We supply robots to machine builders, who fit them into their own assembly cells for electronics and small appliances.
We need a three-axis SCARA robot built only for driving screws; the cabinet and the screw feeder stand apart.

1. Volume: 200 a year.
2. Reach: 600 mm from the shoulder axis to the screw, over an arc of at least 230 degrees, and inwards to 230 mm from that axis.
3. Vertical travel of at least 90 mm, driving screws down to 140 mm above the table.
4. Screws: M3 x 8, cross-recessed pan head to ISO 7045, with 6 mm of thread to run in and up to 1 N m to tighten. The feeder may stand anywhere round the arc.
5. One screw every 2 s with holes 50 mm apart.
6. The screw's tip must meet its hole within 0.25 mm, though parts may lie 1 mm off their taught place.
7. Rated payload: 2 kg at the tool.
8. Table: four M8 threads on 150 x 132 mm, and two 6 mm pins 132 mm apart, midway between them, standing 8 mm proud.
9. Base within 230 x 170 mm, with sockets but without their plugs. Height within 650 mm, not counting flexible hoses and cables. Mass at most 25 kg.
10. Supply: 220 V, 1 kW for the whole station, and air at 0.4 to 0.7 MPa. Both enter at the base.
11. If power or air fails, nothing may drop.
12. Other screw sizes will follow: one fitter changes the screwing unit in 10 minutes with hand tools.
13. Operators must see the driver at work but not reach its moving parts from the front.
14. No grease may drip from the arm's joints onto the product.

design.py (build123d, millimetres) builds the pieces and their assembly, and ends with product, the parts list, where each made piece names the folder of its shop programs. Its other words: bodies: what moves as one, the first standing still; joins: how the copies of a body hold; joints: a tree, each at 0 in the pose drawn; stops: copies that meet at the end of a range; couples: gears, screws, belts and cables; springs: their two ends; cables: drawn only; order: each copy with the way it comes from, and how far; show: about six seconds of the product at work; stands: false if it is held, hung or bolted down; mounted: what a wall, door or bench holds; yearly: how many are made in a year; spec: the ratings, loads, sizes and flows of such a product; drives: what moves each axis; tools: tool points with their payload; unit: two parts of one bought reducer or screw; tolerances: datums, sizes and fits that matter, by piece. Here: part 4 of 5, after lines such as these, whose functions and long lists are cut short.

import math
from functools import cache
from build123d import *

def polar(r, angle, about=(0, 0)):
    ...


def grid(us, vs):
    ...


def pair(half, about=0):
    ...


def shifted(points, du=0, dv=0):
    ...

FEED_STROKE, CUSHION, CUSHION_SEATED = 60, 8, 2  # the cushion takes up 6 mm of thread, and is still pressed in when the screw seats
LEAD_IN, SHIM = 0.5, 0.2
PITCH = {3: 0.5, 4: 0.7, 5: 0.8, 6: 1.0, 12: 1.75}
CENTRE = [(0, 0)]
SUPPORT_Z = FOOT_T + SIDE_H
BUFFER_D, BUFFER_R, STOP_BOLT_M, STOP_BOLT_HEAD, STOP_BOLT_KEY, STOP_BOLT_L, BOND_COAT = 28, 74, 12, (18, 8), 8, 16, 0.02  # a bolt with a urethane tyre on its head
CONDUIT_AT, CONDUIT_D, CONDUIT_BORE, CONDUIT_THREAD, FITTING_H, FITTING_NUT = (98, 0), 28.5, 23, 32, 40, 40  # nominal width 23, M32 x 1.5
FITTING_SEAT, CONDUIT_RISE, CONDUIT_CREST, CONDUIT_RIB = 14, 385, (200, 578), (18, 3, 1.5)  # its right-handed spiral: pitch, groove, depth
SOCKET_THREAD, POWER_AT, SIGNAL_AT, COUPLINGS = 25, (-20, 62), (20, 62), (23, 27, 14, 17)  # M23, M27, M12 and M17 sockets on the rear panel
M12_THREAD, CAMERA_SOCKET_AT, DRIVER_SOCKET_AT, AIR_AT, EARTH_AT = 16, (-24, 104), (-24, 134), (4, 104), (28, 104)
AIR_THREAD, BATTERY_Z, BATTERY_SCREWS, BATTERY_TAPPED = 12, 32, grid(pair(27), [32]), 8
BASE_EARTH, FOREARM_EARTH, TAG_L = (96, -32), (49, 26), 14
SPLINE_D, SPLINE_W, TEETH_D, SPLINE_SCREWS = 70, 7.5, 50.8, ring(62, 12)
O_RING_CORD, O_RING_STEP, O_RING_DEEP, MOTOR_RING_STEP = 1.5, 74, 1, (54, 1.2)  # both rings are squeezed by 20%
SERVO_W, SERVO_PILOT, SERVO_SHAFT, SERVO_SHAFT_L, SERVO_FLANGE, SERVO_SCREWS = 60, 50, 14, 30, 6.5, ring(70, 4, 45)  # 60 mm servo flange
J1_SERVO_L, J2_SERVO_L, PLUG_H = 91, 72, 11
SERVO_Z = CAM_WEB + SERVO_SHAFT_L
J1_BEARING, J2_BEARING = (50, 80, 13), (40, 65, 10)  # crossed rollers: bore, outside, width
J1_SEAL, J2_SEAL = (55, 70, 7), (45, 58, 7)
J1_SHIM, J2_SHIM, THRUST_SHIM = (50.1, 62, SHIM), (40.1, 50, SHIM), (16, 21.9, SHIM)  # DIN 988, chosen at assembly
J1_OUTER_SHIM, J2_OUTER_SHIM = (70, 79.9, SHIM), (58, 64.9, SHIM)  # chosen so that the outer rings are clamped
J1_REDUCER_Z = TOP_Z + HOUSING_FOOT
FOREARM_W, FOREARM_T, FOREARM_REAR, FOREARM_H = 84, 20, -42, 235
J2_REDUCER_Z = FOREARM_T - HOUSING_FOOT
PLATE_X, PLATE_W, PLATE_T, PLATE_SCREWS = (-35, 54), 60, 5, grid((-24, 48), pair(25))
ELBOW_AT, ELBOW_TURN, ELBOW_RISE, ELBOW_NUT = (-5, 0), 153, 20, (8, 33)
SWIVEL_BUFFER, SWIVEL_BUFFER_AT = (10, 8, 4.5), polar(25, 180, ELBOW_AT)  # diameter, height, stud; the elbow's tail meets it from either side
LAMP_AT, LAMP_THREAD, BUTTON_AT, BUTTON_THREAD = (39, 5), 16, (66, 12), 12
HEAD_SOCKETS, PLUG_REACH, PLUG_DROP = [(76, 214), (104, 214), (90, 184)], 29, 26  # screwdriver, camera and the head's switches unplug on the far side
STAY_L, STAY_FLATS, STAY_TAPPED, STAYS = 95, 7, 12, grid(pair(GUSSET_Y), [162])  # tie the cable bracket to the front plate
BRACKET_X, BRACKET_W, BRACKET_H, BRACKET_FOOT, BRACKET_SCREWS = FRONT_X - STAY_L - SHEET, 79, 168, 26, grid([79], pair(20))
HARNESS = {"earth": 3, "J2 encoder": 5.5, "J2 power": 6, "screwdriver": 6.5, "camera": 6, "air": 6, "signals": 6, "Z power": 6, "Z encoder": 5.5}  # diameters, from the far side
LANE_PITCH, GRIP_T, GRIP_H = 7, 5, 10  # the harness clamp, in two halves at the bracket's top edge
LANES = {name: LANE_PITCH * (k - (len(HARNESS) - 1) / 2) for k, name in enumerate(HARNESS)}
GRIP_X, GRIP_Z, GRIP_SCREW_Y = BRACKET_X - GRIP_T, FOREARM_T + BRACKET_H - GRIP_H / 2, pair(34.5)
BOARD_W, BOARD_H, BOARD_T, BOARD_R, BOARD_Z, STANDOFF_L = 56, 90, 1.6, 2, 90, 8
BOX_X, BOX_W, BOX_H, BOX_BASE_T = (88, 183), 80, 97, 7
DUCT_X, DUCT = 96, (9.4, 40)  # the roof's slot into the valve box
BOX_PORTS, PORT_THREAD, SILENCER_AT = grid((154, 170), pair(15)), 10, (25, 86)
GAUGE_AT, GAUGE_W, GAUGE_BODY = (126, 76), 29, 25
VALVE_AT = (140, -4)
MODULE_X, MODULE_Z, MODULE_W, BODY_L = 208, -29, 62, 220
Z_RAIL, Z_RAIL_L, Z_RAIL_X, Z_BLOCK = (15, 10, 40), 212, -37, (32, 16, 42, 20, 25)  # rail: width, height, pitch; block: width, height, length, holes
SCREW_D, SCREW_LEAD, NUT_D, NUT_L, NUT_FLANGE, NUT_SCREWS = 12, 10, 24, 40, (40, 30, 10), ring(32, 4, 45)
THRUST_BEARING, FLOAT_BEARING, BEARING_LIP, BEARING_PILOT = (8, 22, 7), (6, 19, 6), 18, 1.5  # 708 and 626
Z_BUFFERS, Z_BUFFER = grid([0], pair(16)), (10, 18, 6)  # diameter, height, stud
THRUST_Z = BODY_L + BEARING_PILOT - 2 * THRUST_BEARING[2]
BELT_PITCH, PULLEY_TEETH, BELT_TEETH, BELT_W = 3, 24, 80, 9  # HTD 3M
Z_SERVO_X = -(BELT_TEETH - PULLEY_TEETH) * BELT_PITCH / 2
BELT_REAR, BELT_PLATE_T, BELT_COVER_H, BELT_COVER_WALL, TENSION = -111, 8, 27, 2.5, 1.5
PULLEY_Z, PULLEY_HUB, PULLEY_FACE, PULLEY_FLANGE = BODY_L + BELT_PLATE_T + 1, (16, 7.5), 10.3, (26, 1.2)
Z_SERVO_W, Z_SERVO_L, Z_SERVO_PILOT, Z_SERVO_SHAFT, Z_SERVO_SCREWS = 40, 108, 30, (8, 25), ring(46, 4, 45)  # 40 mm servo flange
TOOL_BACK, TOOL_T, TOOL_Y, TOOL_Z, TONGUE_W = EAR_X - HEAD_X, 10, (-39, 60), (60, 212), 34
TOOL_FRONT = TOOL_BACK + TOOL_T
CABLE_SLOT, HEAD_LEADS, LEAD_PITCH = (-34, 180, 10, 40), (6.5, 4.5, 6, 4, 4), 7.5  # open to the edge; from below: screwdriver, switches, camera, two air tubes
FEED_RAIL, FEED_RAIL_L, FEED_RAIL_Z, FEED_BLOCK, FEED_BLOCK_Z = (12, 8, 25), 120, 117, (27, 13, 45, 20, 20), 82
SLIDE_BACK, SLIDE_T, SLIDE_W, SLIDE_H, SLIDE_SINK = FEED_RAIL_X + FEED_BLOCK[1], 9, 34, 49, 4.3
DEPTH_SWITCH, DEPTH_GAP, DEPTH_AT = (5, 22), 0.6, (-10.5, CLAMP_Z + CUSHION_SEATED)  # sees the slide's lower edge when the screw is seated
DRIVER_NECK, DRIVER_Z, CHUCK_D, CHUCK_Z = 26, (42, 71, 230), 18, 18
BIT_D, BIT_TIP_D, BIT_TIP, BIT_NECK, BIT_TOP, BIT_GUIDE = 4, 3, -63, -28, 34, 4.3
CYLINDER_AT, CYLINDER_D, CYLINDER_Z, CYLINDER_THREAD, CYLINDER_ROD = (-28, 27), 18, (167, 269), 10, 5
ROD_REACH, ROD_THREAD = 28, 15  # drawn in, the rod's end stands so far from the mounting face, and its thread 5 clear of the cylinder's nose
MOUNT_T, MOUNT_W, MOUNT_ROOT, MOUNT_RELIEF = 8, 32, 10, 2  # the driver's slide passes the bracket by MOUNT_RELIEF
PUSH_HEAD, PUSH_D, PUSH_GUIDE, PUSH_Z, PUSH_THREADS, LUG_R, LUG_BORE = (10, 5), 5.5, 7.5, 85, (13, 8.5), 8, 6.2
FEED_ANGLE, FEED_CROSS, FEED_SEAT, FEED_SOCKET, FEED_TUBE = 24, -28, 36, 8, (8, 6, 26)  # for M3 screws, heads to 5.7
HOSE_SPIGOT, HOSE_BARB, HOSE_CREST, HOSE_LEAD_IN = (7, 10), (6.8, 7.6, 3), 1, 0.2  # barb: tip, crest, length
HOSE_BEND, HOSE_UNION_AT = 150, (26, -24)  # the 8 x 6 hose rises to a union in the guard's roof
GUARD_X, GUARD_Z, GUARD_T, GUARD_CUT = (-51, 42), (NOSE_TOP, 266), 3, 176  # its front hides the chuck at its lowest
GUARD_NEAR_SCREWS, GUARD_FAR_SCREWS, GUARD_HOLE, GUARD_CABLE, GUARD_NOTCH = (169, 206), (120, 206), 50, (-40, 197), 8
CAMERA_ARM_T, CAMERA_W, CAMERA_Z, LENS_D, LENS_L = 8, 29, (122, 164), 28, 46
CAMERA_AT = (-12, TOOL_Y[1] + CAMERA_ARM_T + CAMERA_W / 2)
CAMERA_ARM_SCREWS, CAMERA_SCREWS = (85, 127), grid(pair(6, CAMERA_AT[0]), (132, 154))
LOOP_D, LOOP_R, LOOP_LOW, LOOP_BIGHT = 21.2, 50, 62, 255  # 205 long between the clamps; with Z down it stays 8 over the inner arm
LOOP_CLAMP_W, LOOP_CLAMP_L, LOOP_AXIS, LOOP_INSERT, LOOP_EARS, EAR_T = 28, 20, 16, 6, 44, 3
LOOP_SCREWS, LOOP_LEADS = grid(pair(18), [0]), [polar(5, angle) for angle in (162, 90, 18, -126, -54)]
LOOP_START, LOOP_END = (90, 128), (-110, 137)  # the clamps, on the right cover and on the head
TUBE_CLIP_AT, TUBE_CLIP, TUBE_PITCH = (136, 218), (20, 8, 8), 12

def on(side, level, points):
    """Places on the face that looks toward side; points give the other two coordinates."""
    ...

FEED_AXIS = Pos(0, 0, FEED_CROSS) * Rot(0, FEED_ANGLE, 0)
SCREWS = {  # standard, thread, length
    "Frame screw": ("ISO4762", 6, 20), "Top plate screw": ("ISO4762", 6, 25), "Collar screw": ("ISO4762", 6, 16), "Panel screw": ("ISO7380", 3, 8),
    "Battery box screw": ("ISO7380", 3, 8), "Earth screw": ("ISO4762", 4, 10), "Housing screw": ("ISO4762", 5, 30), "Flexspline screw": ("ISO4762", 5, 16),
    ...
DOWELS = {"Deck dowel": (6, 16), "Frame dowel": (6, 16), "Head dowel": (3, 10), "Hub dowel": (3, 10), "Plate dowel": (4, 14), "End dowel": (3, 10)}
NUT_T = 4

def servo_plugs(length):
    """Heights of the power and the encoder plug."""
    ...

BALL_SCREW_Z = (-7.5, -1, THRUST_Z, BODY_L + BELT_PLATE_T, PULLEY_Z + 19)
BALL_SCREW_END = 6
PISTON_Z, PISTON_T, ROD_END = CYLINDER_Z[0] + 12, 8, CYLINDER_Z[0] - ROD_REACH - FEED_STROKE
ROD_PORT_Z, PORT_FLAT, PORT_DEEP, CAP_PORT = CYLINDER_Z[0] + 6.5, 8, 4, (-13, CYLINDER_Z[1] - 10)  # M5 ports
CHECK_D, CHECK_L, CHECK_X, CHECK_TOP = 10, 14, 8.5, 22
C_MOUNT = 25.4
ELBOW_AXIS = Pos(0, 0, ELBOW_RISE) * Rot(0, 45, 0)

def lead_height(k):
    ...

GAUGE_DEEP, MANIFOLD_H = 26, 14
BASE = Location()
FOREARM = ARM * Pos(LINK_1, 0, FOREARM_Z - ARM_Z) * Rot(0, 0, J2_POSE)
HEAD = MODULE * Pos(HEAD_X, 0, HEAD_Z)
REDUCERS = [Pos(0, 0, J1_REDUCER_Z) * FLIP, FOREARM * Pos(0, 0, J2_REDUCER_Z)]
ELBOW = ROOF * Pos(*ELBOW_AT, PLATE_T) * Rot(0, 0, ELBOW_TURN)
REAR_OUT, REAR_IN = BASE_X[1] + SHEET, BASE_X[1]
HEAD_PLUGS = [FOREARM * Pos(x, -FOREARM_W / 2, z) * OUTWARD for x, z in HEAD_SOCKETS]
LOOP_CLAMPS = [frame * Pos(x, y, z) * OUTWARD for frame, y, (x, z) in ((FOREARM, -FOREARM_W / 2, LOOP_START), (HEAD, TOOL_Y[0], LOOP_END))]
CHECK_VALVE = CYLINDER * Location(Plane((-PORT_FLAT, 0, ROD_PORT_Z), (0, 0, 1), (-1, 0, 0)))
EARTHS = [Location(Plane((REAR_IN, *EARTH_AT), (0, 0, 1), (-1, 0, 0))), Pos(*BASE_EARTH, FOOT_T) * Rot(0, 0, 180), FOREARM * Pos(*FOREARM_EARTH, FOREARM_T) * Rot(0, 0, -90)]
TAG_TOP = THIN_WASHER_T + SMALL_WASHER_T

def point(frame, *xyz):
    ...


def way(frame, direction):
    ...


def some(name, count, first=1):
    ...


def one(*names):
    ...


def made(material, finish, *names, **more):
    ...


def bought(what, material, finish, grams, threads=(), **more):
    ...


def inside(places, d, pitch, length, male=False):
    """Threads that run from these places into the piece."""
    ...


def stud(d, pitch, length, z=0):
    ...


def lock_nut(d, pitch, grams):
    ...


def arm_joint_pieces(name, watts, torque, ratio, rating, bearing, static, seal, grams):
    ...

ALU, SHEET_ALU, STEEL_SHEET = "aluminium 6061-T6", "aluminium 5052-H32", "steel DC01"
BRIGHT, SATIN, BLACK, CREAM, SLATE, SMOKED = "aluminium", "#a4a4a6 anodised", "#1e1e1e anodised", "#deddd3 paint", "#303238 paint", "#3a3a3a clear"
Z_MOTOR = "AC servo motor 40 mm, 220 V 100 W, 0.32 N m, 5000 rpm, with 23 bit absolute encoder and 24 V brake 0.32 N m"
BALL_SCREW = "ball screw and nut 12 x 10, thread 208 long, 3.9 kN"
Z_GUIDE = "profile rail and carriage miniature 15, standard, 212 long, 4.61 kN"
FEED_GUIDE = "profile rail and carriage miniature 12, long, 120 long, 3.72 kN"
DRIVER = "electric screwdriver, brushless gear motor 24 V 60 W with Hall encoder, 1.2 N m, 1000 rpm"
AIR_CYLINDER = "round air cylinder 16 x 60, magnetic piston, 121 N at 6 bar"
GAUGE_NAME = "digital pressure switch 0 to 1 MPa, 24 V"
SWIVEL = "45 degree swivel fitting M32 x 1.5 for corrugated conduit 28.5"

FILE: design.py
CONDUIT = "corrugated conduit 28.5, bore 23, on a straight swivel fitting M32 x 1.5 with strain relief for the cables"
STOP_BOLT = "stop bolt M12 x 16, class 12.9, with a urethane tyre 28 x 8 cast on its head"
HEAD_CONNECTORS = {"Screwdriver": ("M17, 3 poles 60 V 14 A and 5 poles 3 A", COUPLINGS[3]), "Camera": ("M12 X-coded, 8 poles", COUPLINGS[2]), "Switch": ("M12 A-coded, 5 poles, 60 V 4 A", COUPLINGS[2])}
THRUST_NAME = "angular contact ball bearing 708, 8 x 22 x 7"


def block_threads(size):
    return inside(on("+x", size[1], grid(pair(size[4] / 2), pair(size[3] / 2))), 3, 0.5, 4.5)


PIECES = {
    **made(ALU, SATIN, "Foot plate", "Side plate", "Support plate", "Top plate"),
    **made(ALU, BRIGHT, "Collar", "Spline housing", "Motor adapter", "Inner arm", "Joint cap", "Forearm plate", "Front plate", "Gusset", "Valve box base", "Bearing block", "Carriage",
           "Tool plate", "Driver slide", "Driver clamp", "Cylinder bracket", "Nose bracket", "Camera bracket"),
    **made(ALU, BLACK, "Conduit plate", "End cap", "Belt plate", "Belt cover"),
    **made("aluminium 6063-T6", BRIGHT, "Slide body"),
    **made(STEEL_SHEET, "#454545 paint", "Service panel", "Connector panel"),
    **made(STEEL_SHEET, "zinc steel", "Cable bracket"),
    **made(SHEET_ALU, CREAM, "Left cover", "Right cover", "Rear cover"),
    **made(SHEET_ALU, SLATE, "Valve box hood", "Valve box front", "Valve box face", "Valve box back"),
    **made(SHEET_ALU, BLACK, "Slide cover"),
    **made("steel C45", "blackened steel", "Wave generator hub", "Flexspline washer", "Shoulder hub", "Elbow hub"),
    **made("stainless steel 420", "ground steel", "Shoulder seal ring", "Elbow seal ring"),
    **made("stainless steel 303", "stainless steel", "Push rod", threads=inside([Pos(0, 0, PUSH_HEAD[1])], CYLINDER_ROD, 0.8, PUSH_THREADS[0])),
    **made("stainless steel 304", "stainless steel", "Feed tube"),
    **made("alloy steel 42CrMo4", "bright steel", "Nose", "Jaw"),
    **made("spring steel", "bright steel", "Cushion spring", "Jaw spring"),
    **made("PC", "clear", "Guard near side", "Guard far side", "Guard front", "Guard roof", "Driver cap"),
    **made("acrylic", SMOKED, "Camera shroud", "Shroud lid"),
    **made("FR4", "green plastic", "IO board"),
    **made("alloy steel 42CrMo4", "zinc steel", "Stop pin"),
    **made("acetal (POM)", "black plastic", "Harness clamp"),
    **made(STEEL_SHEET, "zinc steel", "Loop bracket"),
    **{name: {"bought": "{} M{}x{}".format(*size), **({"finish": "zinc steel"} if size[0] in ("ISO7380", "ISO10642") else {})} for name, size in SCREWS.items()},
    **{name: {"bought": "ISO2338 {}x{}".format(*size)} for name, size in DOWELS.items()},
    **arm_joint_pieces("J1", 400, 1.27, 80, 34, J1_BEARING, 20.9, J1_SEAL, (850, 290, 157, 113)),
    **arm_joint_pieces("J2", 200, 0.64, 50, 25, J2_BEARING, 10.6, J2_SEAL, (600, 190, 93, 67)),
    "O-ring": {"bought": f"ORING {SPLINE_D}x{O_RING_CORD}", "material": "rubber NBR"}, "Motor O-ring": {"bought": f"ORING {SERVO_PILOT}x{O_RING_CORD}", "material": "rubber NBR"},
    "Clinch nut": {"bought": "CLINCH M3"}, "Z servo nut": {"bought": "ISO4032 M4"}, "Small washer": {"bought": "ISO7089 M3"},
    "Standoff": {"bought": f"STANDOFF M3x{STANDOFF_L}"}, "Earth nut": {"bought": "ISO4032 M4"}, "Rod nut": {"bought": "ISO4035 M5"}, "Washer": {"bought": "ISO7089 M4"},
    "Floating bearing outer ring": {"bought": "BEARING 626"}, "Floating bearing inner ring": {"bought": "BEARING 626"},
    **{name: bought(f"shim ring DIN 988 {size[0]:.0f} x {size[1]:.0f} x {SHIM}", "steel", "bright steel", grams)
       for name, size, grams in (("J1 shim", J1_SHIM, 1.6), ("J2 shim", J2_SHIM, 1.1), ("Thrust shim", THRUST_SHIM, 0.3))},
    **{name: bought(f"bearing shim ring {size[0]:.0f} x {size[1]:.0f} x {SHIM}", "steel", "bright steel", grams) for name, size, grams in (("J1 outer shim", J1_OUTER_SHIM, 1.8), ("J2 outer shim", J2_OUTER_SHIM, 1))},
    "Jaw pin": bought("slotted spring pin ISO 8752 3 x 16, heavy duty, 6.32 kN", "spring steel", "oiled spring steel", 0.5, flexible=True),
    "Toothed washer": bought("toothed lock washer DIN 6797 A M4", "spring steel", "zinc steel", 0.15),
    "Key": bought("parallel key DIN 6885 A 5 x 5 x 14", "steel C45", "bright steel", 2.5),
    "Push rod washer": bought("large washer ISO 7093 M3", "steel", "zinc steel", 0.4),
    "Stop bolt": bought(STOP_BOLT, "alloy steel", "black steel", 28, stud(STOP_BOLT_M, PITCH[STOP_BOLT_M], STOP_BOLT_L)), "Joint buffer": bought(STOP_BOLT, "urethane rubber", "black rubber", 3.2),
    "Z buffer": bought("urethane buffer 10 x 18 with M4 stud", "urethane rubber", "black rubber", 3, stud(4, 0.7, Z_BUFFER[2])),
    "Swivel buffer": bought("urethane buffer 10 x 8 with M4 stud", "urethane rubber", "black rubber", 1.5, stud(4, 0.7, SWIVEL_BUFFER[2])),
    "Power socket": bought("circular connector M23, 12 poles, 250 V 10 A, panel socket", "zinc", "nickel", 55, stud(SOCKET_THREAD, 1.5, 10)),
    "Signal socket": bought("circular connector M27, 28 poles, 60 V 4 A, panel socket", "zinc", "nickel", 55, stud(SOCKET_THREAD, 1.5, 10)),
    **{f"{name} socket": bought(f"circular connector {HEAD_CONNECTORS[name][0]}, panel socket for the cabinet's cable", "zinc", "nickel", 20, stud(M12_THREAD, 1.5, 10)) for name in ("Screwdriver", "Camera")},
    **{f"{name} head socket": bought(f"circular connector {kind}, panel socket, female", "zinc", "nickel", 20, stud(M12_THREAD, 1.5, 10) + stud(coupling, 1, 13, 16)) for name, (kind, coupling) in HEAD_CONNECTORS.items()},
    **{f"{name} plug": bought(f"circular connector {kind}, angled plug", "zinc and PA6", "black plastic", 25, inside([Pos(0, 0, 16)], coupling, 1, 9)) for name, (kind, coupling) in HEAD_CONNECTORS.items()},
    "Air inlet": bought("bulkhead push-in fitting, tube 6", "brass", "nickel", 16, stud(AIR_THREAD, 1, 9)),
    "Hose union": bought("bulkhead union for a screw feed hose 8 x 6, hose to hose", "acetal (POM)", "#d0d0d0 plastic", 2, stud(AIR_THREAD, 1, 9)),
    "Air outlet": bought("self-sealing bulkhead push-in fitting, tube 4", "brass", "chrome", 10, stud(PORT_THREAD, 1, 9)),
    "Silencer": bought("bulkhead exhaust silencer M10 x 1, for tube 4", "HDPE", "#d8d4c0 plastic", 3, stud(PORT_THREAD, 1, 8)),
    "Lock nut M32": lock_nut(CONDUIT_THREAD, 1.5, 11), "Lock nut M25": lock_nut(SOCKET_THREAD, 1.5, 9.5), "Lock nut M16": lock_nut(M12_THREAD, 1.5, 4.8), "Lock nut M12": lock_nut(AIR_THREAD, 1, 2.7), "Lock nut M10": lock_nut(PORT_THREAD, 1, 1.5),
    "Earth tag": bought("ring terminal M4, 1.5 mm2", "copper", "tin", 0.6),
    "Encoder battery": bought("encoder battery box with ER14505 cell, 3.6 V, not rechargeable, with blocking diode and 0.1 A fuse", "ABS", "black plastic", 32, inside(on("+z", 0, grid([0], [y for y, _ in BATTERY_SCREWS])), 3, 0.5, BATTERY_TAPPED)),
    "Conduit fitting": bought(CONDUIT, "PA6", "black plastic", 35, stud(CONDUIT_THREAD, 1.5, NUT_T + 12)), "Conduit": bought(CONDUIT, "PA6", "black plastic", 30),
    "Conduit swivel": bought(SWIVEL, "PA6", "black plastic", 4, stud(CONDUIT_THREAD, 1.5, PLATE_T + NUT_T + 2)), "Conduit elbow": bought(SWIVEL, "PA6", "black plastic", 40),
    "Servo-on lamp": bought("signal lamp 16 mm, LED 24 V 20 mA", "PC", "#a8381c plastic", 12, stud(LAMP_THREAD, 1.5, 30)),
    "Brake release button": bought("panel push button 12 mm, momentary, 24 V 2 A", "stainless steel", "chrome", 14, stud(BUTTON_THREAD, 1, 20)),
    **{f"{end} loop clamp": bought("hinged clamp for corrugated polyurethane conduit 21.2, with strain relief insert for five leads", "PA6", "black plastic", 12) for end in ("Forearm", "Head")},
    "Tube clip": bought("twin clip for air tubes 4, screw fixing M3", "PA6", "black plastic", 1),
    "Stay": bought("hexagon spacer M4 x 95, tapped both ends", "steel", "zinc steel", 29, inside(on("-z", 0, CENTRE) + on("+z", STAY_L, CENTRE), 4, 0.7, STAY_TAPPED)),
    "Roof grommet": bought("oval rubber grommet, slot 9.4 x 40, panel 1.5", "rubber", "black rubber", 1),
    "Cable grommet": bought("split rubber grommet for five cables, notch 10 x 40, panel 10", "rubber", "black rubber", 4.5),
    "Valve manifold": bought("valve manifold, two 5/2 valves with exhaust throttles, spring return, solenoids 24 V 1 W", "aluminium", "aluminium", 130),
    "Pressure switch": bought(GAUGE_NAME, "PBT", "#cfcdc2 plastic", 38), "Pressure display": bought(GAUGE_NAME, "PC", "#6c6c70 plastic", 1),
    "Panel clip": bought("panel mounting clip for a 25 mm pressure switch", "acetal (POM)", "black plastic", 2),
    "Z servo": bought(Z_MOTOR, "aluminium", "black paint", 520), "Z servo rotor": bought(Z_MOTOR, "steel", "bright steel", 120),
    "Z rail": bought(Z_GUIDE, "bearing steel", "ground steel", 225), "Z rail block": bought(Z_GUIDE, "bearing steel", "ground steel", 59, block_threads(Z_BLOCK)),
    "Feed rail": bought(FEED_GUIDE, "bearing steel", "ground steel", 78), "Feed rail block": bought(FEED_GUIDE, "bearing steel", "ground steel", 54, block_threads(FEED_BLOCK)),
    "Ball screw": bought(BALL_SCREW, "bearing steel", "bright steel", 195, stud(SCREW_D, SCREW_LEAD, THRUST_Z - BALL_SCREW_Z[1], THRUST_Z) + stud(THRUST_BEARING[0], 1, BELT_PLATE_T - BEARING_PILOT + 1, BALL_SCREW_Z[3])),
    "Ball nut": bought(BALL_SCREW, "bearing steel", "grey steel", 137, inside([Pos(0, 0, NUT_L - NUT_FLANGE[2])], SCREW_D, SCREW_LEAD, NUT_L)),
    "Thrust bearing outer ring": bought(THRUST_NAME, "bearing steel", "ground steel", 8), "Thrust bearing inner ring": bought(THRUST_NAME, "bearing steel", "ground steel", 4),
    "Bearing lock nut": bought("self-locking bearing nut M8 x 1", "steel", "black steel", 3, inside([Pos(0, 0, 6)], THRUST_BEARING[0], 1, 6)),
    **{name: bought(f"timing pulley HTD 3M, {PULLEY_TEETH} teeth, 9 mm belt, bore {bore}", "aluminium 6061", "aluminium", 15, inside(on("+x", PULLEY_HUB[0] / 2, [(0, PULLEY_HUB[1] / 2)]), 4, 0.7, (PULLEY_HUB[0] - bore) / 2))
       for name, bore in (("Screw pulley", BALL_SCREW_END), ("Motor pulley", Z_SERVO_SHAFT[0]))},
    "Timing belt": bought(f"timing belt HTD 3M, 3 mm pitch, 9 wide, endless, {BELT_TEETH} teeth", "rubber", "black rubber", 5, flexible=True),
    "Screwdriver body": bought(DRIVER, "ABS", "#c07a50 plastic", 480), "Screwdriver neck": bought(DRIVER, "steel", "black steel", 90),
    "Screwdriver chuck": bought(DRIVER, "steel", "black steel", 50, inside(on("-y", -CHUCK_D / 2, [(0, BIT_TOP - 5)]), 3, 0.5, (CHUCK_D - BIT_D) / 2)),
    "Bit": bought("screwdriver bit PH1, shank 4 with flat, hardened and magnetised", "tool steel", "bright steel", 8),
    "Feed cylinder": bought(AIR_CYLINDER, "stainless steel 304 and aluminium", "aluminium", 65, stud(CYLINDER_THREAD, 1, MOUNT_T, CYLINDER_Z[0]) + inside(on("-x", -PORT_FLAT, [(0, ROD_PORT_Z)]), 5, 0.8, PORT_DEEP + 0.5)),
    "Pilot check valve": bought("pilot-operated check valve M5, tube 4", "brass and PBT", "nickel", 12, stud(5, 0.8, PORT_DEEP)),
    "Depth switch": bought("inductive proximity switch M5 x 0.5, all metals 1.5 mm, 24 V 10 mA", "stainless steel", "stainless steel", 3, stud(DEPTH_SWITCH[0], 0.5, DEPTH_SWITCH[1])),
    "Depth switch nut": bought("lock nut M5 x 0.5", "brass", "nickel", 0.5, inside([Pos(0, 0, 2.5)], DEPTH_SWITCH[0], 0.5, 2.5)),
    "Feed cylinder rod": bought(AIR_CYLINDER, "stainless steel", "chrome", 20, stud(CYLINDER_ROD, 0.8, ROD_THREAD, ROD_END + ROD_THREAD)),

    "Reed switch": bought("reed switch 24 V 40 mA", "PBT", "#a86848 plastic", 3), "Switch band": bought("band clip for a reed switch, 0.3 x 3.5", "stainless steel", "stainless steel", 0.6, flexible=True),
    "Camera": bought("CCD camera 29 mm, 5 megapixel, GigE with PoE 7 W, 24 V light output", "aluminium", "black paint", 70,
                     inside(on("-z", CAMERA_Z[0], CENTRE), C_MOUNT, 0.794, 5) + inside(on("-y", -CAMERA_W / 2, shifted(CAMERA_SCREWS, -CAMERA_AT[0])), 3, 0.5, 4.5)),
    "Lens": bought("C-mount lens 25 mm", "aluminium and glass", "black paint", 60, stud(C_MOUNT, 0.794, 4, 4)),
    "Ring light": bought("LED ring light 82 mm, 24 V 3 W", "aluminium", "#484848 paint", 120),
}


def put(copies, frame=BASE, side="+z", travel=40, **more):
    return {"put": [copies] if isinstance(copies, str) else copies, "from": way(frame, side), "travel": travel, **more}


def group(name, *steps):
    return {"group": name, "steps": list(steps)}


def first(*copies):
    return {"put": list(copies)}


def of_joint(name, count, n):
    return some(name, count, 1 + count * (n - 1))


def rotor(n):
    return one(f"J{n} servo rotor", f"J{n} wave generator") + [f"{name}-{n}" for name in ("Wave generator hub", "Key", "Key set screw", "Shaft end screw")] + of_joint("Wave generator screw", 4, n)


def output(n):
    return one(f"J{n} bearing inner ring", f"J{n} flexspline") + [f"Flexspline washer-{n}"] + of_joint("Flexspline screw", 8, n)


def drive_case(n):
    return (one(f"J{n} bearing outer ring", f"J{n} outer shim", f"J{n} lip seal", f"J{n} circular spline", f"J{n} servo") + [f"{name}-{n}" for name in ("Spline housing", "O-ring", "Motor O-ring", "Motor adapter")]
            + of_joint("Housing screw", 4, n) + of_joint("Circular spline screw", 12, n) + of_joint("Servo screw", 4, n))


def drive_steps(n):
    r = REDUCERS[n - 1]
    return [
        put(f"Spline housing-{n}", r), put(of_joint("Housing screw", 4, n), r), put(f"J{n} flexspline-1", r), put(f"Flexspline washer-{n}", r), put(of_joint("Flexspline screw", 8, n), r),
        put(f"J{n} circular spline-1", r), put(f"O-ring-{n}", r), put(f"Motor adapter-{n}", r), put(of_joint("Circular spline screw", 12, n), r),
        group(f"J{n} motor", first(*one(f"J{n} servo", f"J{n} servo rotor")), put(f"Key-{n}", r, "+x"), put(f"Wave generator hub-{n}", r, "-z"), put(f"Key set screw-{n}", r, "+x"),
              put(f"J{n} wave generator-1", r, "-z"), put(of_joint("Wave generator screw", 4, n) + [f"Shaft end screw-{n}"], r, "-z")),
        put(f"Motor O-ring-{n}", r), put(f"@J{n} motor", r, travel=50), put(of_joint("Servo screw", 4, n), r),
    ]


def earth_steps(n):
    return [put(f"{name}-{n}") for name in ("Toothed washer", "Earth tag", "Earth screw")]


F = FOREARM
ORDER = [
    # base
    first("Top plate-1"), put(one("J1 bearing outer ring", "J1 bearing inner ring")),
    group("shoulder hub", first("Shoulder hub-1"), put("Hub dowel-1")), put("@shoulder hub", side="-z", travel=50),
    group("collar", first("Collar-1"), put("J1 lip seal-1")), put(one("J1 shim", "J1 outer shim")), put("Shoulder seal ring-1"), put("@collar"), put(some("Collar screw", 6)),
    *[group(f"side {n}", first(f"Side plate-{n}"), put(f"Frame dowel-{n}"), put(f"Frame dowel-{n + 2}", side="-z")) for n in (1, 2)],
    group("frame", first("Support plate-1"), put(some("Deck dowel", 2)), put("@side 1", side="-z"), put("@side 2", side="-z"), put(some("Frame screw", 6))),
    put("@frame", side="-z"), put(some("Top plate screw", 6), side="-z"), put(some("Stop pin", 2)),
    *drive_steps(1),
    group("foot", first("Foot plate-1"), *earth_steps(2)), put("@foot", side="-z"), put(some("Frame screw", 6, 7), side="-z"),
    group("conduit", first(*one("Conduit fitting", "Conduit")), put("Lock nut M32-1", side="-z")), put("@conduit"),
    group("connector panel", first("Connector panel-1"), put(one("Power socket", "Signal socket", "Camera socket", "Screwdriver socket", "Air inlet", "Earth screw"), side="+x"), put("Toothed washer-1", side="-x"), put(one("Earth tag", "Encoder battery"), side="-x"),
          put(some("Lock nut M25", 2) + some("Lock nut M16", 2) + one("Lock nut M12", "Earth nut"), side="-x"), put(some("Battery box screw", 2), side="+x")),
    put("@connector panel", side="+x"), put(some("Panel screw", 8, 9), side="+x"), put("Service panel-1", side="-x"), put(some("Panel screw", 8), side="-x"),
    # inner arm
    group("inner arm", first("Inner arm-1"), put(one("Stop bolt", "Joint buffer"), side="-z")), put("@inner arm"), put(some("Shoulder screw", 8)), put("Joint cap-1"), put(some("Cap screw", 4)),
    group("forearm",
          first("Forearm plate-1"), put(["Stop bolt-2", "Joint buffer-2"], side="-z"), *earth_steps(3), put(one("J2 bearing outer ring", "J2 bearing inner ring")), put("J2 outer shim-1"),
          group("elbow hub", first("Elbow hub-1"), put("Hub dowel-2", side="-z")), put("@elbow hub", travel=50), put("J2 shim-1", side="-z"), put("Elbow seal ring-1", side="-z"), put("J2 lip seal-1", side="-z"),
          put(some("Plate dowel", 2), F, "+x"), put("Front plate-1", F, "+x"), put(some("Front plate screw", 2) + some("Front plate bolt with thread lock", 2), F, "+x"),
          put(some("Gusset", 2), F, "-x"), put(some("Gusset foot screw", 4), side="-z"), put(some("Gusset screw", 4), F, "+x"),
          group("Z module",
                first("Slide body-1"), put(some("Plate dowel", 2, 3), F, "-x"), put(some("End dowel", 2)),
                put("Z rail-1", F, "+x", 60), put(some("Rail screw", 6), F, "+x", 60), put(some("Z rail block", 2), travel=130),
                group("carriage", first("Carriage-1"), put(some("Plate dowel", 2, 5), F, "+x")), put("@carriage", F, "+x"), put(some("Block screw with thread lock", 8), F, "+x", 60),
                group("ball screw", first(*one("Ball screw", "Ball nut")), put(one("Floating bearing outer ring", "Floating bearing inner ring"), side="-z")), put("@ball screw", side="-z", travel=270),
                group("fixed bearing", first("Bearing block-1"), put(some("Z buffer", 2, 3), side="-z"), put(one("Thrust bearing outer ring", "Thrust bearing inner ring")),
                      put(["Thrust bearing outer ring-2", "Thrust bearing inner ring-2"])),
                put("@fixed bearing", travel=80), put(one("Bearing lock nut", "Thrust shim")), put("Belt plate-1"), put(some("End screw", 8, 5)),
                # the screw aligns itself: its nut is tightened with the carriage run up to the fixed bearing, the end cap with the carriage run down
                put(some("Ball nut screw", 4), side="-z", travel=130),
                group("end cap", first("End cap-1"), put(some("Z buffer", 2))), put("@end cap", side="-z"), put(some("End screw", 4), side="-z"),
                put("Slide cover-1", F, "+x"), put(some("Slide cover screw", 4), F, "+x")),
          put("@Z module", F, "+x", 90), put(some("Slide body screw", 6), F, "-x"),
          {"put": one("Z servo", "Z servo rotor"), "path": [[0, 0, -27], [v * 80 for v in way(F, "-x")]]}, put(some("Washer", 4)), put(some("Z servo screw", 4)),
          {"put": some("Z servo nut", 4), "path": [[0, 0, -110], [v * 90 for v in way(F, "-x")]]},
          put(one("Screw pulley", "Motor pulley")), put("Pulley set screw-1", F, "+x"), put("Pulley set screw-2", F, "-x"),
          {"put": ["Timing belt-1"], "in_place": "wound"},  # threaded through the window and slipped on together with the pulleys
          put("Belt cover-1"), put(some("Belt cover screw", 4)),
          *drive_steps(2),
          group("board", first("Cable bracket-1"), put(some("Standoff", 4), F, "-x"), put(some("Clinch nut", 2, 6), F, "+x"), put("IO board-1", F, "+x"), put(some("Board screw", 4), F, "+x"),
                put("Harness clamp-1", F, "-x"), put("Harness clamp-2", F, "-x"), put(some("Harness clamp screw", 2), F, "-x")),
          put("@board", travel=220), put(some("Toothed washer", 2, 4), travel=200), put(some("Bracket screw with thread lock", 2), travel=200),
          put("Stay-1", F, "-y"), put("Stay-2", F, "+y"), put(some("Gusset screw", 2, 5), F, "+x"), put(some("Stay screw", 2), F, "-x")),
    put("@forearm", travel=60), put(some("Elbow screw", 8), side="-z"), put("Joint cap-2", side="-z"), put(some("Cap screw", 4, 5), side="-z"),
    # head, built on the bench with its leads and their conduit
    group("head",
          first("Tool plate-1"), put(one("Feed rail", "Depth switch"), F, "+x"), put("Depth switch nut-1", F, "+x"), put(some("Feed rail screw", 5), F, "+x"), put("Cable grommet-1", F, "-y"),
          group("nose bracket", first("Nose bracket-1"), put(some("Head dowel", 2, 3), F, "-x")), group("cylinder bracket", first("Cylinder bracket-1"), put(some("Head dowel", 2, 7), F, "-x")),
          put("@nose bracket", F, "+x"), put("@cylinder bracket", F, "+x"), put(some("Head bracket screw", 4), F, "-x"), put("Feed rail block-1", travel=160),
          group("loop bracket", first("Loop bracket-1"), put(some("Clinch nut", 2, 8), F, "+y")), put("@loop bracket", F, "-x"), put(some("Loop screw", 2, 6), F, "-x"),
          put("Head loop clamp-1", F, "-y"), put(some("Loop screw", 2, 4), F, "-y"),
          group("nose", first("Nose-1"), put(some("Head dowel", 2, 5)), put("Jaw spring-1", F, "+y"), put("Jaw spring-2", F, "-y"), put("Jaw-1", F, "+y"), put("Jaw-2", F, "-y"), put(some("Jaw pin", 2), F, "-x"),
                put("Feed tube-1", HEAD * FEED_AXIS)),
          put("@nose", side="-z"), put(some("Nose screw", 2), travel=40),
          group("cylinder", first(*one("Feed cylinder", "Feed cylinder rod")), put("Pilot check valve-1", F, "-x"), put(some("Reed switch", 2), F, "+x"), {"put": some("Switch band", 2), "in_place": "wound"}),
          put("@cylinder", travel=100), put("Lock nut M10-6", side="-z", travel=90), put("Rod nut-1", side="-z"),
          group("driver holder", first("Driver clamp-1"), put(some("Head dowel", 2), F, "-x"), put("Driver slide-1", F, "-x"), put(some("Clamp screw", 2), F, "-x"),
                put("Cushion spring-1"), put("Push rod-1"), put("Push rod washer-1", side="-z"), put("Push rod screw-1", side="-z")),
          {"put": ["@driver holder"], "path": [[0, 0, -13], [v * 40 for v in way(F, "+x")]]}, put(some("Driver slide screw", 4), F, "+x"),
          group("screwdriver", first(*one("Screwdriver body", "Screwdriver neck", "Screwdriver chuck")), put("Bit-1", side="-z"), put("Bit set screw-1", F, "-y")),
          put("@screwdriver", travel=140), put("Pinch screw-1", F, "-y"),
          group("camera", first("Camera bracket-1"), put("Camera-1", F, "+y"), put(some("Camera screw", 4), F, "-y"), put("Lens-1", side="-z"), put("Ring light-1", side="-z"), put(some("Light screw", 2), side="-z")),
          put("@camera", F, "+y"), put(some("Camera bracket screw", 2), F, "+y"),
          group("shroud", first("Camera shroud-1"), put("Shroud lid-1")), put("@shroud", travel=150), put("Small washer-5"), put("Lid screw-1"),
          group("guard", first("Guard front-1"), put("Guard near side-1", F, "+y"), put("Guard far side-1", F, "-y"), put("Guard roof-1"), put("Hose union-1"), put("Lock nut M12-3", side="-z"), put("Driver cap-1")),
          put("@guard", travel=250), *[put(some(name, 2, k), F, side) for k, side in ((1, "+y"), (3, "-y")) for name in ("Small washer", "Guard screw")]),
    # cover; the harness is drawn through the conduit with its contacts crimped on, takes its plugs' housings, and is clamped and plugged before the hood and the left cover go on
    group("conduit plate", first("Conduit plate-1"), put("Swivel buffer-1"), put("Servo-on lamp-1"), put("Lock nut M16-3", side="-z"),
          put(one("Conduit swivel", "Conduit elbow")), put("Lock nut M32-2", side="-z")),
    group("right cover", first("Right cover-1"), put(some("Clinch nut", 3, 3), F, "+y")),
    group("cover", first("Rear cover-1"), put(some("Clinch nut", 2), F, "+x"), put("@right cover", F, "-y"), put("Roof grommet-1"), put("@conduit plate"), put(one("Valve box base", "Brake release button")),
          put(some("Roof screw", 6), side="-z"), put("Lock nut M12-2", side="-z"),
          put(one("Screwdriver head socket", "Camera head socket", "Switch head socket"), F, "-y"), put(some("Lock nut M16", 3, 4), F, "+y", 15), put("Valve manifold-1"), put(some("Manifold screw", 2))),
    {"put": ["@cover"], "path": [[v * 4 for v in way(F, "-y")], [0, 0, 240]]}, put(some("Bridge screw", 2)), put(some("Cover screw", 2), F, "-y"), put(some("Cover screw", 2, 5), F, "-x"),
    put(one("Forearm loop clamp", "Tube clip"), F, "-y"), put(some("Loop screw", 3), F, "-y"),
    group("hood", first("Valve box hood-1"), put("Valve box front-1", F, "+x"), put("Valve box face-1", F, "+y"), put("Valve box back-1", F, "-y"), put(some("Air outlet", 4)), put(some("Lock nut M10", 4), side="-z"),
          put("Silencer-1", F, "-x"), put("Lock nut M10-5", F, "+x", 12), put(one("Pressure switch", "Pressure display"), F, "+y"), put("Panel clip-1", F, "-y", 28)),
    put("@hood", travel=70), put(some("Hood screw", 2), F, "-x"), put(some("Hood screw", 2, 3), F, "-y"),
    put("Left cover-1", F, "+y"), put(some("Cover screw", 2, 3), F, "+y"), put(some("Door screw", 2), F, "-x"),
    # the finished head goes on as it is changed
    put("@head", F, "+x", 90), put(some("Tool plate screw", 4), F, "+x", 120), put(one("Screwdriver plug", "Camera plug", "Switch plug"), F, "-y"),
]

BODIES = {
    "base": one("Foot plate"),
    "J1 rotor": rotor(1),
    "inner arm": one("Inner arm", "Shoulder hub", "Elbow hub", "Shoulder seal ring", "Elbow seal ring", "J1 shim", "J2 shim", "Stop bolt", "Joint buffer") + output(1) + output(2) + some("Hub dowel", 2) + some("Shoulder screw", 8)
    + some("Elbow screw", 8) + some("Joint cap", 2) + some("Cap screw", 8),
    "forearm": drive_case(2) + one(
        "Forearm plate", "Front plate", "Cable bracket", "IO board", "Left cover", "Right cover", "Rear cover", "Conduit plate", "Conduit swivel", "Servo-on lamp", "Brake release button", "Roof grommet",
        "Swivel buffer", "Forearm loop clamp", "Tube clip", "Screwdriver head socket", "Camera head socket", "Switch head socket", "Screwdriver plug", "Camera plug", "Switch plug",
        "Valve box base", "Valve box hood", "Valve box front", "Valve box face", "Valve box back", "Valve manifold", "Silencer", "Pressure switch", "Pressure display", "Panel clip", "Slide body", "Z rail", "End cap",
        "Floating bearing outer ring", "Bearing block", "Thrust shim", "Belt plate", "Z servo", "Timing belt", "Belt cover", "Slide cover")
    + ["Stop bolt-2", "Joint buffer-2", "Earth tag-3", "Earth screw-3", "Lock nut M32-2", "Lock nut M12-2"] + some("Toothed washer", 3, 3) + some("Lock nut M16", 4, 3)
    + [copy for name, count in {
        "Front plate screw": 2, "Front plate bolt with thread lock": 2, "Plate dowel": 4, "Gusset": 2, "Gusset foot screw": 4, "Gusset screw": 6, "Stay": 2, "Stay screw": 2, "Bracket screw with thread lock": 2, "Standoff": 4, "Board screw": 4, "Cover screw": 6,
        "Harness clamp": 2, "Harness clamp screw": 2, "Loop screw": 3, "Clinch nut": 7, "Door screw": 2, "Bridge screw": 2, "Roof screw": 6, "Hood screw": 4, "Manifold screw": 2, "Air outlet": 4, "Lock nut M10": 5, "Slide body screw": 6, "Rail screw": 6, "Thrust bearing outer ring": 2, "Z buffer": 4, "End dowel": 2,
        "End screw": 12, "Washer": 4, "Z servo screw": 4, "Z servo nut": 4, "Belt cover screw": 4, "Slide cover screw": 4}.items() for copy in some(name, count)],
    "J2 rotor": rotor(2),
    "Z rotor": one("Z servo rotor", "Motor pulley") + ["Pulley set screw-2"],
    "ball screw": one("Ball screw", "Screw pulley", "Pulley set screw", "Bearing lock nut", "Floating bearing inner ring") + some("Thrust bearing inner ring", 2),
    "head": one("Carriage", "Ball nut", "Tool plate", "Cable grommet", "Feed rail", "Cylinder bracket", "Feed cylinder", "Pilot check valve", "Depth switch", "Depth switch nut", "Nose bracket", "Nose", "Feed tube", "Camera bracket", "Camera", "Lens", "Ring light",
                "Camera shroud", "Shroud lid", "Lid screw", "Guard near side", "Guard far side", "Guard front", "Guard roof", "Driver cap", "Hose union", "Loop bracket", "Head loop clamp")
    + some("Plate dowel", 2, 5) + some("Head dowel", 6, 3) + some("Clinch nut", 2, 8) + some("Loop screw", 4, 4) + ["Lock nut M12-3", "Lock nut M10-6"]
    + [copy for name, count in {
        "Z rail block": 2, "Block screw with thread lock": 8, "Ball nut screw": 4, "Tool plate screw": 4, "Feed rail screw": 5, "Head bracket screw": 4, "Nose screw": 2, "Jaw pin": 2, "Jaw spring": 2, "Reed switch": 2, "Switch band": 2,
        "Camera bracket screw": 2, "Camera screw": 4, "Light screw": 2, "Small washer": 5, "Guard screw": 4}.items() for copy in some(name, count)],
    "push rod": one("Feed cylinder rod", "Rod nut", "Push rod", "Push rod washer", "Push rod screw", "Cushion spring"),
    "driver": one("Driver clamp", "Driver slide", "Feed rail block", "Pinch screw", "Screwdriver body", "Screwdriver neck") + some("Driver slide screw", 4) + some("Clamp screw", 2) + some("Head dowel", 2),
    "spindle": one("Screwdriver chuck", "Bit", "Bit set screw"),
    "conduit elbow": one("Conduit elbow"),
    "left jaw": ["Jaw-1"],
    "right jaw": ["Jaw-2"],
}


def joined(how, host, *copies):
    return [[copy, host, how] for copy in copies]


JOINS = [
    *joined("press", "Top plate-1", *some("Stop pin", 2)), *joined("press", "Support plate-1", *some("Deck dowel", 2)),
    *joined("press", "Collar-1", "J1 lip seal-1"), *joined("press", "Forearm plate-1", "J2 lip seal-1", *some("Plate dowel", 2)),  # the seals are sold 0.3 over size and drawn as fitted
    *joined("press", "Shoulder hub-1", "Hub dowel-1", "J1 bearing inner ring-1"), *joined("press", "Elbow hub-1", "Hub dowel-2", "J2 bearing inner ring-1"),
    *joined("press", "Slide body-1", *some("Plate dowel", 2, 3), *some("End dowel", 2)), *joined("press", "Carriage-1", *some("Plate dowel", 2, 5)),
    *joined("press", "Ball screw-1", "Floating bearing inner ring-1"), *joined("press", "Nose-1", *some("Jaw pin", 2)),
    *joined("press", "Cable bracket-1", *some("Standoff", 4), *some("Clinch nut", 2, 6)), *joined("press", "Rear cover-1", *some("Clinch nut", 2)),  # clinched: the sheet flows into their undercuts
    *joined("press", "Right cover-1", *some("Clinch nut", 3, 3)), *joined("press", "Loop bracket-1", *some("Clinch nut", 2, 8)),
    *joined("press", "Side plate-1", "Frame dowel-1", "Frame dowel-3"), *joined("press", "Side plate-2", "Frame dowel-2", "Frame dowel-4"),
    *joined("press", "Driver clamp-1", *some("Head dowel", 2)), *joined("press", "Nose bracket-1", *some("Head dowel", 2, 3)), *joined("press", "Nose-1", *some("Head dowel", 2, 5)),
    *joined("press", "Cylinder bracket-1", *some("Head dowel", 2, 7)),
    *joined("glue", "Stop bolt-1", "Joint buffer-1"), *joined("glue", "Stop bolt-2", "Joint buffer-2"),  # as sold: the urethane is cast on a bonding coat
    *joined("weld", "Right cover-1", "Rear cover-1"),  # TIG, ground flush
    *joined("weld", "Valve box hood-1", *one("Valve box front", "Valve box face", "Valve box back")), *joined("weld", "Valve box front-1", *one("Valve box face", "Valve box back")),  # TIG, ground flush
    *joined("glue", "Guard front-1", *one("Guard near side", "Guard far side", "Guard roof")), *joined("glue", "Guard roof-1", *one("Guard near side", "Guard far side", "Driver cap")),  # solvent cement
    *joined("glue", "Camera shroud-1", "Shroud lid-1"), *joined("glue", "Nose-1", "Feed tube-1"),
    *joined("clamp", "Switch band-1", "Feed cylinder-1", "Reed switch-1"), *joined("clamp", "Switch band-2", "Feed cylinder-1", "Reed switch-2"),
    *joined("clamp", "Screwdriver neck-1", "Driver clamp-1"), *joined("clamp", "Pressure switch-1", "Panel clip-1"),
]
UPRIGHT = [0, 0, 1]


def hinge(name, parent, moves, at, axis=UPRIGHT, **more):
    return {"name": name, "type": "hinge", "on": parent, "moves": moves, "at": at, "axis": axis, **more}


def slide(name, parent, moves, at, travel, **more):
    return {"name": name, "type": "slide", "on": parent, "moves": moves, "at": at, "axis": UPRIGHT, "range": travel, **more}


FRAMES = {"base": BASE, "forearm": FOREARM, "head": HEAD, "driver": HEAD}
CONDUIT_WAY = (ELBOW.position - Vector(*CONDUIT_AT, ELBOW.position.Z)).normalized()
STRAND_R, STRAND_BEND = 8.2, 19  # the nine strands fill 55% of the conduit's bore
STRANDS = {"air": None, "signals": 0, "camera": 1, "screwdriver": 2, "earth": 3, "J2 encoder": 4, "J2 power": 5, "Z power": 6, "Z encoder": 7}
GRIP_LOW, GRIP_HIGH = pair(GRIP_H / 2, GRIP_Z)


def via(body, *stations):
    """Points of a cable in a link's own coordinates, each with the way it runs there."""
    frame = FRAMES[body]
    return [[body, point(frame, *xyz), way(frame, direction)] for *xyz, direction in stations]


def in_conduit(k=None, whole=False):
    """The conduit's own line, or that of strand k of eight round the air tube in its middle."""
    across, over = (0, 0) if k is None else polar(STRAND_R, 360 * k / 8)
    foot, side, up, slant = Vector(*CONDUIT_AT), Vector(0, 0, 1).cross(CONDUIT_WAY), Vector(0, 0, 1), Vector(way(ELBOW * ELBOW_AXIS, "-z"))
    line = [("base", foot + up * CONDUIT_RISE, up), ("inner arm", foot + CONDUIT_WAY * CONDUIT_CREST[0] + up * CONDUIT_CREST[1], CONDUIT_WAY),
            ("conduit elbow", (ELBOW * ELBOW_AXIS * Pos(0, 0, ELBOW_NUT[1])).position, slant), ("conduit elbow", (ELBOW * ELBOW_AXIS * Pos(0, 0, ELBOW_NUT[0] + 6)).position, slant)]
    if not whole:
        line = [("base", foot + up * (SUPPORT_Z - 4), up), *line, ("conduit elbow", ELBOW.position + up * 6, -up), ("forearm", ELBOW.position - up * 12, -up)]
    return [[body, [round(v, 2) for v in p + side * across + run.cross(side) * over], list(run)] for body, p, run in line]


def from_socket(at, dy=0, dz=0):
    y, z = at[0] + dy, at[1] + dz
    return via("base", (REAR_OUT - 10, y, z, "-x"), (92, y, z + 25, "+z"))


def up_through_clamp(name):
    """Through the conduit, round a loop that hangs over the J2 motor, and up through the harness clamp."""
    y = LANES[name]
    return in_conduit(STRANDS[name]) + via("forearm", (GRIP_X - STRAND_BEND - 2, y, GRIP_LOW - STRAND_BEND - 2, "+x"), (GRIP_X, y, GRIP_LOW, "+z"), (GRIP_X, y, GRIP_HIGH, "+z"))


def down_through_clamp(name):
    """Through the conduit, round a loop at the rear, and over into the harness clamp."""
    y = LANES[name]
    return in_conduit(STRANDS[name]) + via("forearm", *[(GRIP_X - k * STRAND_BEND, y, GRIP_HIGH, run) for k, run in ((4, "-z"), (2, "+z"), (0, "-z"))], (GRIP_X, y, GRIP_LOW, "-z"))


def over_bracket(name):
    return up_through_clamp(name) + via("forearm", (GRIP_X + STRAND_BEND, LANES[name], GRIP_HIGH + STRAND_BEND, "+x"))


def to_socket(n):
    x, z = HEAD_SOCKETS[n]
    return via("forearm", (x, 10 - FOREARM_W / 2, z, "-y"))


def from_plug(n):
    return [["forearm", point(HEAD_PLUGS[n], 0, -PLUG_DROP, PLUG_REACH), way(HEAD_PLUGS[n], "-y")]]


def from_outlet(port, hand):
    """Over the valve box, and down its far side through the clip."""
    top, x, y = FOREARM_H + BOX_H + 12, TUBE_CLIP_AT[0] + hand * TUBE_PITCH / 2, 3 - FOREARM_W / 2 - TUBE_CLIP[2]
    return via("forearm", (*port, top, "+z"), (port[0], y, top, "-z"), *[(x, y, z, "-z") for z in pair(TUBE_CLIP[1] / 2, TUBE_CLIP_AT[1])[::-1]])


def in_loop(k=None):
    """The Z loop's own line, or that of lead k in it, from the forearm's clamp to the head's."""
    (x, z), (start, end), half = (0, 0) if k is None else LOOP_LEADS[k], LOOP_CLAMPS, LOOP_CLAMP_L / 2
    mouth, out = half - LOOP_INSERT if k is None else half, LOOP_AXIS + z
    bend = polar(LOOP_R - x, LOOP_BIGHT, (LOOP_R, LOOP_LOW + LOOP_R - LOOP_START[1]))
    return [["forearm", point(start, x, mouth, out), way(start, "-y")], ["forearm", point(start, x, -half, out), way(start, "-y")], ["forearm", point(start, *bend, out), way(start, (*polar(1, LOOP_BIGHT + 90), 0))],
            ["head", point(end, -x, -half, out), way(end, "+y")], ["head", point(end, -x, mouth, out), way(end, "+y")]]


def to_head(k, *stations):
    """Round the Z loop, and through the tool plate's notch."""
    return in_loop(k) + via("head", *stations, *[(x, CABLE_SLOT[0], lead_height(k), "+x") for x in (TOOL_BACK - 2, TOOL_FRONT + 2)])


def cable(d, finish, *runs):
    return {"d": d, "finish": finish, "through": [station for run in runs for station in run]}


# Supply, all from the cabinet through the base's sockets. Its two-channel stop circuit lets the drives brake (category 1, 0.3 s), drops the Z brake,
# then removes torque and shuts off the air; without mains, each drive shorts its motor through its dynamic brake.
#   220 V three-phase from three servo drives behind a 10 A breaker, on screened 4 x 0.5 mm2 cable: power socket (9 poles and earth) to each motor's power plug.
#   Each drive's overload trip and current limit are set to what its gearing bears, at 75% efficiency in the reducers:
#   J1 1.25 A and 2.7 A (34 and 74 N m), J2 1.5 A and 3.5 A (24 and 56 N m), Z 1.1 A and 3.2 A (180 and 520 N)
#   earth: a wire each from the power socket to the connector panel, the foot plate and the forearm plate; the covers are bonded by their screws, on masked seats,
#   the cable bracket by its toothed washers
#   5 V 0.2 A from each drive, backed by the 3.6 V battery, which is spliced in behind the socket: signal socket (12 poles) to each motor's encoder plug
#   24 V 1 A from the cabinet's supply, signal socket (10 poles) to the IO board: Z brake 0.3 A (the contact of the drive's brake relay, or the release button),
#   two valves 0.04 A each and the lamp (controller outputs), pressure switch, and by the switch socket both reed switches and the depth switch (controller inputs)
#   24 V 3.5 A, 7.5 A for the last turn of a screw, from the screwdriver's controller behind an 8 A fuse: screwdriver sockets (14 A) on base and forearm to the screwdriver,
#   on 3 x 0.75 mm2 with five Hall lines
#   48 V PoE from the vision port: camera sockets on base and forearm to the camera, which feeds the ring light
#   air at 0.4 to 0.7 MPa: air inlet to the valve manifold, on to the four outlets, and out by the silencer. Two outlets work the feed cylinder, which is up when its valve is off
#   and is kept up by its pilot check valve when the air fails; two serve other heads. The feeder has its own blow valve and passage sensor, and its hose hangs from the cell's roof to the hose union.
POWER, SIGNAL, EARTH, THIN, AIR, CLEAR_TUBE = "orange rubber", "green rubber", "yellow rubber", "black rubber", "blue plastic", "clear"
J1_PLUGS = [J1_REDUCER_Z - SERVO_Z - z for z in servo_plugs(J1_SERVO_L)]
J2_PLUGS = [J2_REDUCER_Z + SERVO_Z + z for z in servo_plugs(J2_SERVO_L)]
Z_PLUGS, Z_PLUG_X = [MODULE_Z + BODY_L - z for z in servo_plugs(Z_SERVO_L)], MODULE_X + Z_SERVO_X - Z_SERVO_W / 2 - 6
PLUG_X, BOARD_FACE, BOX_TOP, MANIFOLD_TOP = SERVO_W / 2 + PLUG_H, BRACKET_X + STANDOFF_L + BOARD_T, FOREARM_H + BOX_H, FOREARM_H + BOX_BASE_T + MANIFOLD_H
BOARD_PLUGS = {"J1": (0, 30), "J2": (-14, 16), "J3": (13, 16), "J4": (-14, -20), "J5": (13, -20), "J6": (-14, -31), "J7": (13, -31)}


def from_board(plug, *stations):
    u, v = BOARD_PLUGS[plug]
    return via("forearm", (BOARD_FACE, u, FOREARM_T + BOARD_Z + v, "+x"), *stations)


def to_outlet(lane, port):
    """With a bight that lets the hood be lifted."""
    x, low, high = VALVE_AT[0] + 21, MANIFOLD_TOP + 31, BOX_TOP - 21
    return via("forearm", (x, lane, MANIFOLD_TOP, "+z"), (x, lane, low - 13, "+z"), (x - 13, lane, low, "-x"), (124, lane, low, "-x"), (112, lane, (low + high) / 2, "+z"), (124, lane, high, "+x"),
               (port[0] - 13, port[1] - (port[1] - lane) / 5, high, (1, (port[1] - lane) / 36, 0)), (*port, BOX_TOP - 9, "+z"))


def from_tag(n, body):
    return [[body, point(EARTHS[n], TAG_L - 1, 0, TAG_TOP + 0.5), way(EARTHS[n], (1, 0, 0.3))]]


def backward(run):
    return [[body, p, [-v for v in d]] for body, p, d in reversed(run)]


HOSE_START = FEED_AXIS * Pos(0, 0, FEED_SEAT - FEED_SOCKET + FEED_TUBE[2] - HOSE_SPIGOT[1])
HOSE_UPRIGHT = polar(HOSE_BEND, 0, polar(HOSE_BEND, 180 - FEED_ANGLE, tuple((HOSE_START * Pos(0, 0, HOSE_SPIGOT[1])).position)[::2]))
SPLICE = (-36, -18, lead_height(1) + 4)  # the three switches' leads are moulded into one here
CABLES = [
    cable(CONDUIT_D, "black plastic", in_conduit(whole=True)),
    # in the base, with loops that let the connector panel come off
    cable(6, POWER, via("base", (REAR_OUT - 10, POWER_AT[0], POWER_AT[1] - 7, "-x"), (72, -23, 58, "-x"), (52, -23, 39, "-z"), (72, -18, 19, "+x"), (94, -10, 40, "+z"), (72, -2, J1_PLUGS[0], "-x"), (PLUG_X, 0, J1_PLUGS[0], "-x"))),
    cable(5.5, SIGNAL, via("base", (REAR_OUT - 10, SIGNAL_AT[0] - 3, SIGNAL_AT[1] - 6, "-x"), (70, 24, 54, "-x"), (50, 28, 74, "+z"), (68, 28, 92, "+x"), (86, 20, 70, (0, -0.4, -1)), (60, 4, J1_PLUGS[1], "-x"), (PLUG_X, 0, J1_PLUGS[1], "-x"))),
    cable(2, "red rubber", via("base", (REAR_IN - 19, 24, BATTERY_Z, "-x"), (96, 24, 44, "+z"), (REAR_OUT - 10, SIGNAL_AT[0] + 4, SIGNAL_AT[1] - 7, "+x"))),
    cable(2.5, EARTH, from_tag(0, "base"), via("base", (112, 14, 130, "-y"), (102, -6, 84, "-z"), (REAR_OUT - 10, POWER_AT[0] + 8, POWER_AT[1], "+x"))),
    cable(2.5, EARTH, from_tag(1, "base"), via("base", (62, -35, 44, "+z"), (84, -35, 66, "+x"), (REAR_OUT - 10, POWER_AT[0] - 7, POWER_AT[1] - 3, "+x"))),
    # through the conduit to the harness clamp. All are robot cables for 360 degrees of twist a metre: J1 and J2 together twist the 0.8 m between the clamps by 235 each way
    cable(HARNESS["earth"], EARTH, from_socket(POWER_AT, 3, 1), down_through_clamp("earth"), via("forearm", (GRIP_X, -29, 140, "-z"), (49, -14, 55, "-z")), backward(from_tag(2, "forearm"))),
    cable(HARNESS["J2 power"], POWER, from_socket(POWER_AT, -6, 3), down_through_clamp("J2 power"), via("forearm", (44, -29, 133, (-0.4, 0, -1)), (PLUG_X - 5, -9, J2_PLUGS[0], "+y"))),
    cable(HARNESS["J2 encoder"], SIGNAL, from_socket(SIGNAL_AT, 6, 2), down_through_clamp("J2 encoder"), via("forearm", (45, -27, 154, (-0.5, 0, -1)), (PLUG_X - 5, -9, J2_PLUGS[1], "+y"))),
    cable(HARNESS["Z power"], POWER, from_socket(POWER_AT, 0, 7), over_bracket("Z power"), via("forearm", (91, 19, 187, (0, -0.1, -1)), (Z_PLUG_X, 4, Z_PLUGS[0] + 7, "-z"))),
    cable(HARNESS["Z encoder"], SIGNAL, from_socket(SIGNAL_AT, 0, 7), over_bracket("Z encoder"), via("forearm", (90, 27, GRIP_HIGH, "-z"), (Z_PLUG_X, 27, 113, "-z"), (Z_PLUG_X, 9, Z_PLUGS[1], "-y"))),
    cable(HARNESS["signals"], "grey rubber", from_socket(SIGNAL_AT, -6, 2), over_bracket("signals"), via("forearm", (91, 12, 192, (0.3, -0.2, -1)), (90, 6, 162, (-0.2, -0.2, -1))), backward(from_board("J1"))),
    cable(HARNESS["screwdriver"], THIN, via("base", (REAR_OUT - 10, *DRIVER_SOCKET_AT, "-x")), up_through_clamp("screwdriver"), via("forearm", (66, -13, 209, (1, -0.6, 0.4))), to_socket(0)),
    cable(HARNESS["camera"], THIN, from_socket(CAMERA_SOCKET_AT), over_bracket("camera"), to_socket(1)),
    cable(HARNESS["air"], AIR, from_socket(AIR_AT), over_bracket("air"), via("forearm", (DUCT_X, -6, FOREARM_H - 2, "+z"), (93, -5, 257, "+z"), (111, -11, 274, (1, -0.4, -0.1)), (125, -20, MANIFOLD_TOP, "-z"))),
    # the head's own leads and their conduit, which unplug at the forearm and come off with it
    cable(LOOP_D, "black plastic", in_loop()),  # corrugated polyurethane, bore 16.5
    cable(HEAD_LEADS[0], THIN, from_plug(0), to_head(0, (-96, -47, 166, (0.9, 1, 0.5))),  # tied only at the screwdriver's top; its open bight, 145 long, takes the feed stroke
          via("head", (-25, -35, 155.5, (1, 0, -0.55)), (-1, -32, 147, (1, 0.25, 0)), (23, -20, 174, (-0.1, 0.2, 1))),
          via("driver", (10, -18, DRIVER_Z[2] - 10, "+z"), (1, -1.5, DRIVER_Z[2] + 10, (-0.5, 1, 0)))),
    cable(HEAD_LEADS[2], THIN, from_plug(1), to_head(2, (-95, -50, 172, (1, 0.6, 0.4))),
          via("head", (-32, -9, 188, (-0.3, 1, 0.4)), (-40, 23, 199, (-0.2, 1, 0.2)), (GUARD_CABLE[0], TOOL_Y[1] - 2, GUARD_CABLE[1], "+y"), (GUARD_CABLE[0], TOOL_Y[1] + 5, GUARD_CABLE[1], "+y"), (-27, 81, 197, (1, 0.2, -0.1)), (*CAMERA_AT, CAMERA_Z[1] + 16, "-z"))),
    cable(HEAD_LEADS[1], THIN, from_plug(2), via("forearm", (90, -67, 148, (0, 0.9, -1))), to_head(1, (-95, -55, 167, (1, 0.6, 0.3))), via("head", (*SPLICE, "+y"))),
    *[cable(2.5, THIN, via("head", (*SPLICE, "+y"), bend, (CYLINDER_AT[0] + 11, CYLINDER_AT[1] - 3, CYLINDER_Z[0] + 11 + rise, "+y")))
      for bend, rise in (((-24, 8, 177, (0.3, 1, 0)), 0), ((-32, 2, 210, (1, 1, 0.7)), FEED_STROKE))],
    cable(2.5, THIN, via("head", (*SPLICE, "-y"), (-38, -26, 165, (-0.4, 0.3, -1)), (-50, -25, 71, (-0.1, 0.1, -1)), (-59, -27, 49, (-1, 0.1, -0.2)), (-69, -17, 49, (0, 1, 0.2)),
                         (SLIDE_BACK - DEPTH_GAP - DEPTH_SWITCH[1], *DEPTH_AT, "+x"))),
    # from the valve box to the feed cylinder's cap and rod ends, the check valve's pilot line, and the screws' hose
    cable(4, CLEAR_TUBE, from_outlet(BOX_PORTS[2], 1), to_head(4, (-95, -37, 177, (0.9, 0.4, 1))), via("head", (-33, -10, 230, (0, 0.6, 1)), (CYLINDER_AT[0], CYLINDER_AT[1] + CAP_PORT[0], CAP_PORT[1], "+y"))),
    cable(4, CLEAR_TUBE, from_outlet(BOX_PORTS[0], -1), to_head(3), via("head", (-39, -17, 197, (-0.5, 1, 0.4)), (-49, 14, 212, (-0.1, 1, -0.3))), [["head", point(CHECK_VALVE, CHECK_TOP, 0, CHECK_X), way(CHECK_VALVE, "-x")]]),
    cable(4, CLEAR_TUBE, via("head", (CYLINDER_AT[0] - 3, CYLINDER_AT[1] + CAP_PORT[0] + 2, CAP_PORT[1], "-x"), (-44, 11, 238, (0.4, -0.2, -1)), (-40, -1, 189, (0.1, 0, -1))), [["head", point(CHECK_VALVE, 0, -13, CHECK_X), way(CHECK_VALVE, "+y")]]),
    cable(FEED_TUBE[0], CLEAR_TUBE, [["head", point(HEAD * HOSE_START, 0, 0, z), way(HEAD * HOSE_START, "+z")] for z in (0, HOSE_SPIGOT[1])],
          via("head", (HOSE_UPRIGHT[0], 0, HOSE_UPRIGHT[1], "+z"), (*HOSE_UNION_AT, GUARD_Z[1] + GUARD_T - 9, "+z"))),
    # from the board
    cable(3, THIN, from_board("J2", (79, -18, 139, (0.1, -0.1, 1)), (89, -12, 149, (1, 0.8, -0.2)), (Z_PLUG_X, -4, Z_PLUGS[0] + 7, "-z"))),
    cable(2.5, THIN, from_board("J3", (86, 17, 144, "+z"), (78, 26, 172, (0, 0.5, 1)), (74, 34, 205, "+z"), (BUTTON_AT[0], BUTTON_AT[1] + BUTTON_THREAD / 2, FOREARM_H - 17, "-y"))),
    cable(3, THIN, from_board("J4", (86, -12, 113, (0.6, 0.1, 1)), (91, -5, 155, (0.2, 0.1, 1)), (94, 1, 195, (0.1, 0.1, 1)), (DUCT_X, 6, 226, "+z"), (DUCT_X, 4, 262, "+z"), (128, -14, 279, "+x"))),
    cable(2.5, THIN, from_board("J5", (86, 21, 108, "+z"), (74, 26, 168, (-0.2, 0.4, 1)), (66, 35, 205, (-0.3, 0, 1)), (LAMP_AT[0], LAMP_AT[1] + LAMP_THREAD / 2, FOREARM_H - 17, "-y"))),

    cable(3, THIN, from_board("J6", (87, -8, 106, (0.4, 0.1, 1)), (86, 9, 160, (0, -0.1, 1)), (92, 7, 199, (0.3, 0, 1)), (DUCT_X, 12, 226, "+z"), (DUCT_X, 12, 252, "+z"), (108, 24, 268, "+x"), (156, 24, 266, "+x"), (168, 20, 279, "+z"), (154, 19, 292, "-x"), (111, 15, 290, (-1, -0.3, 0)),
                              (103, 4, 297, (0.2, -0.7, 1)), (GAUGE_AT[0] - 6, BOX_W / 2 - GAUGE_DEEP, FOREARM_H + GAUGE_AT[1], "+y"))),
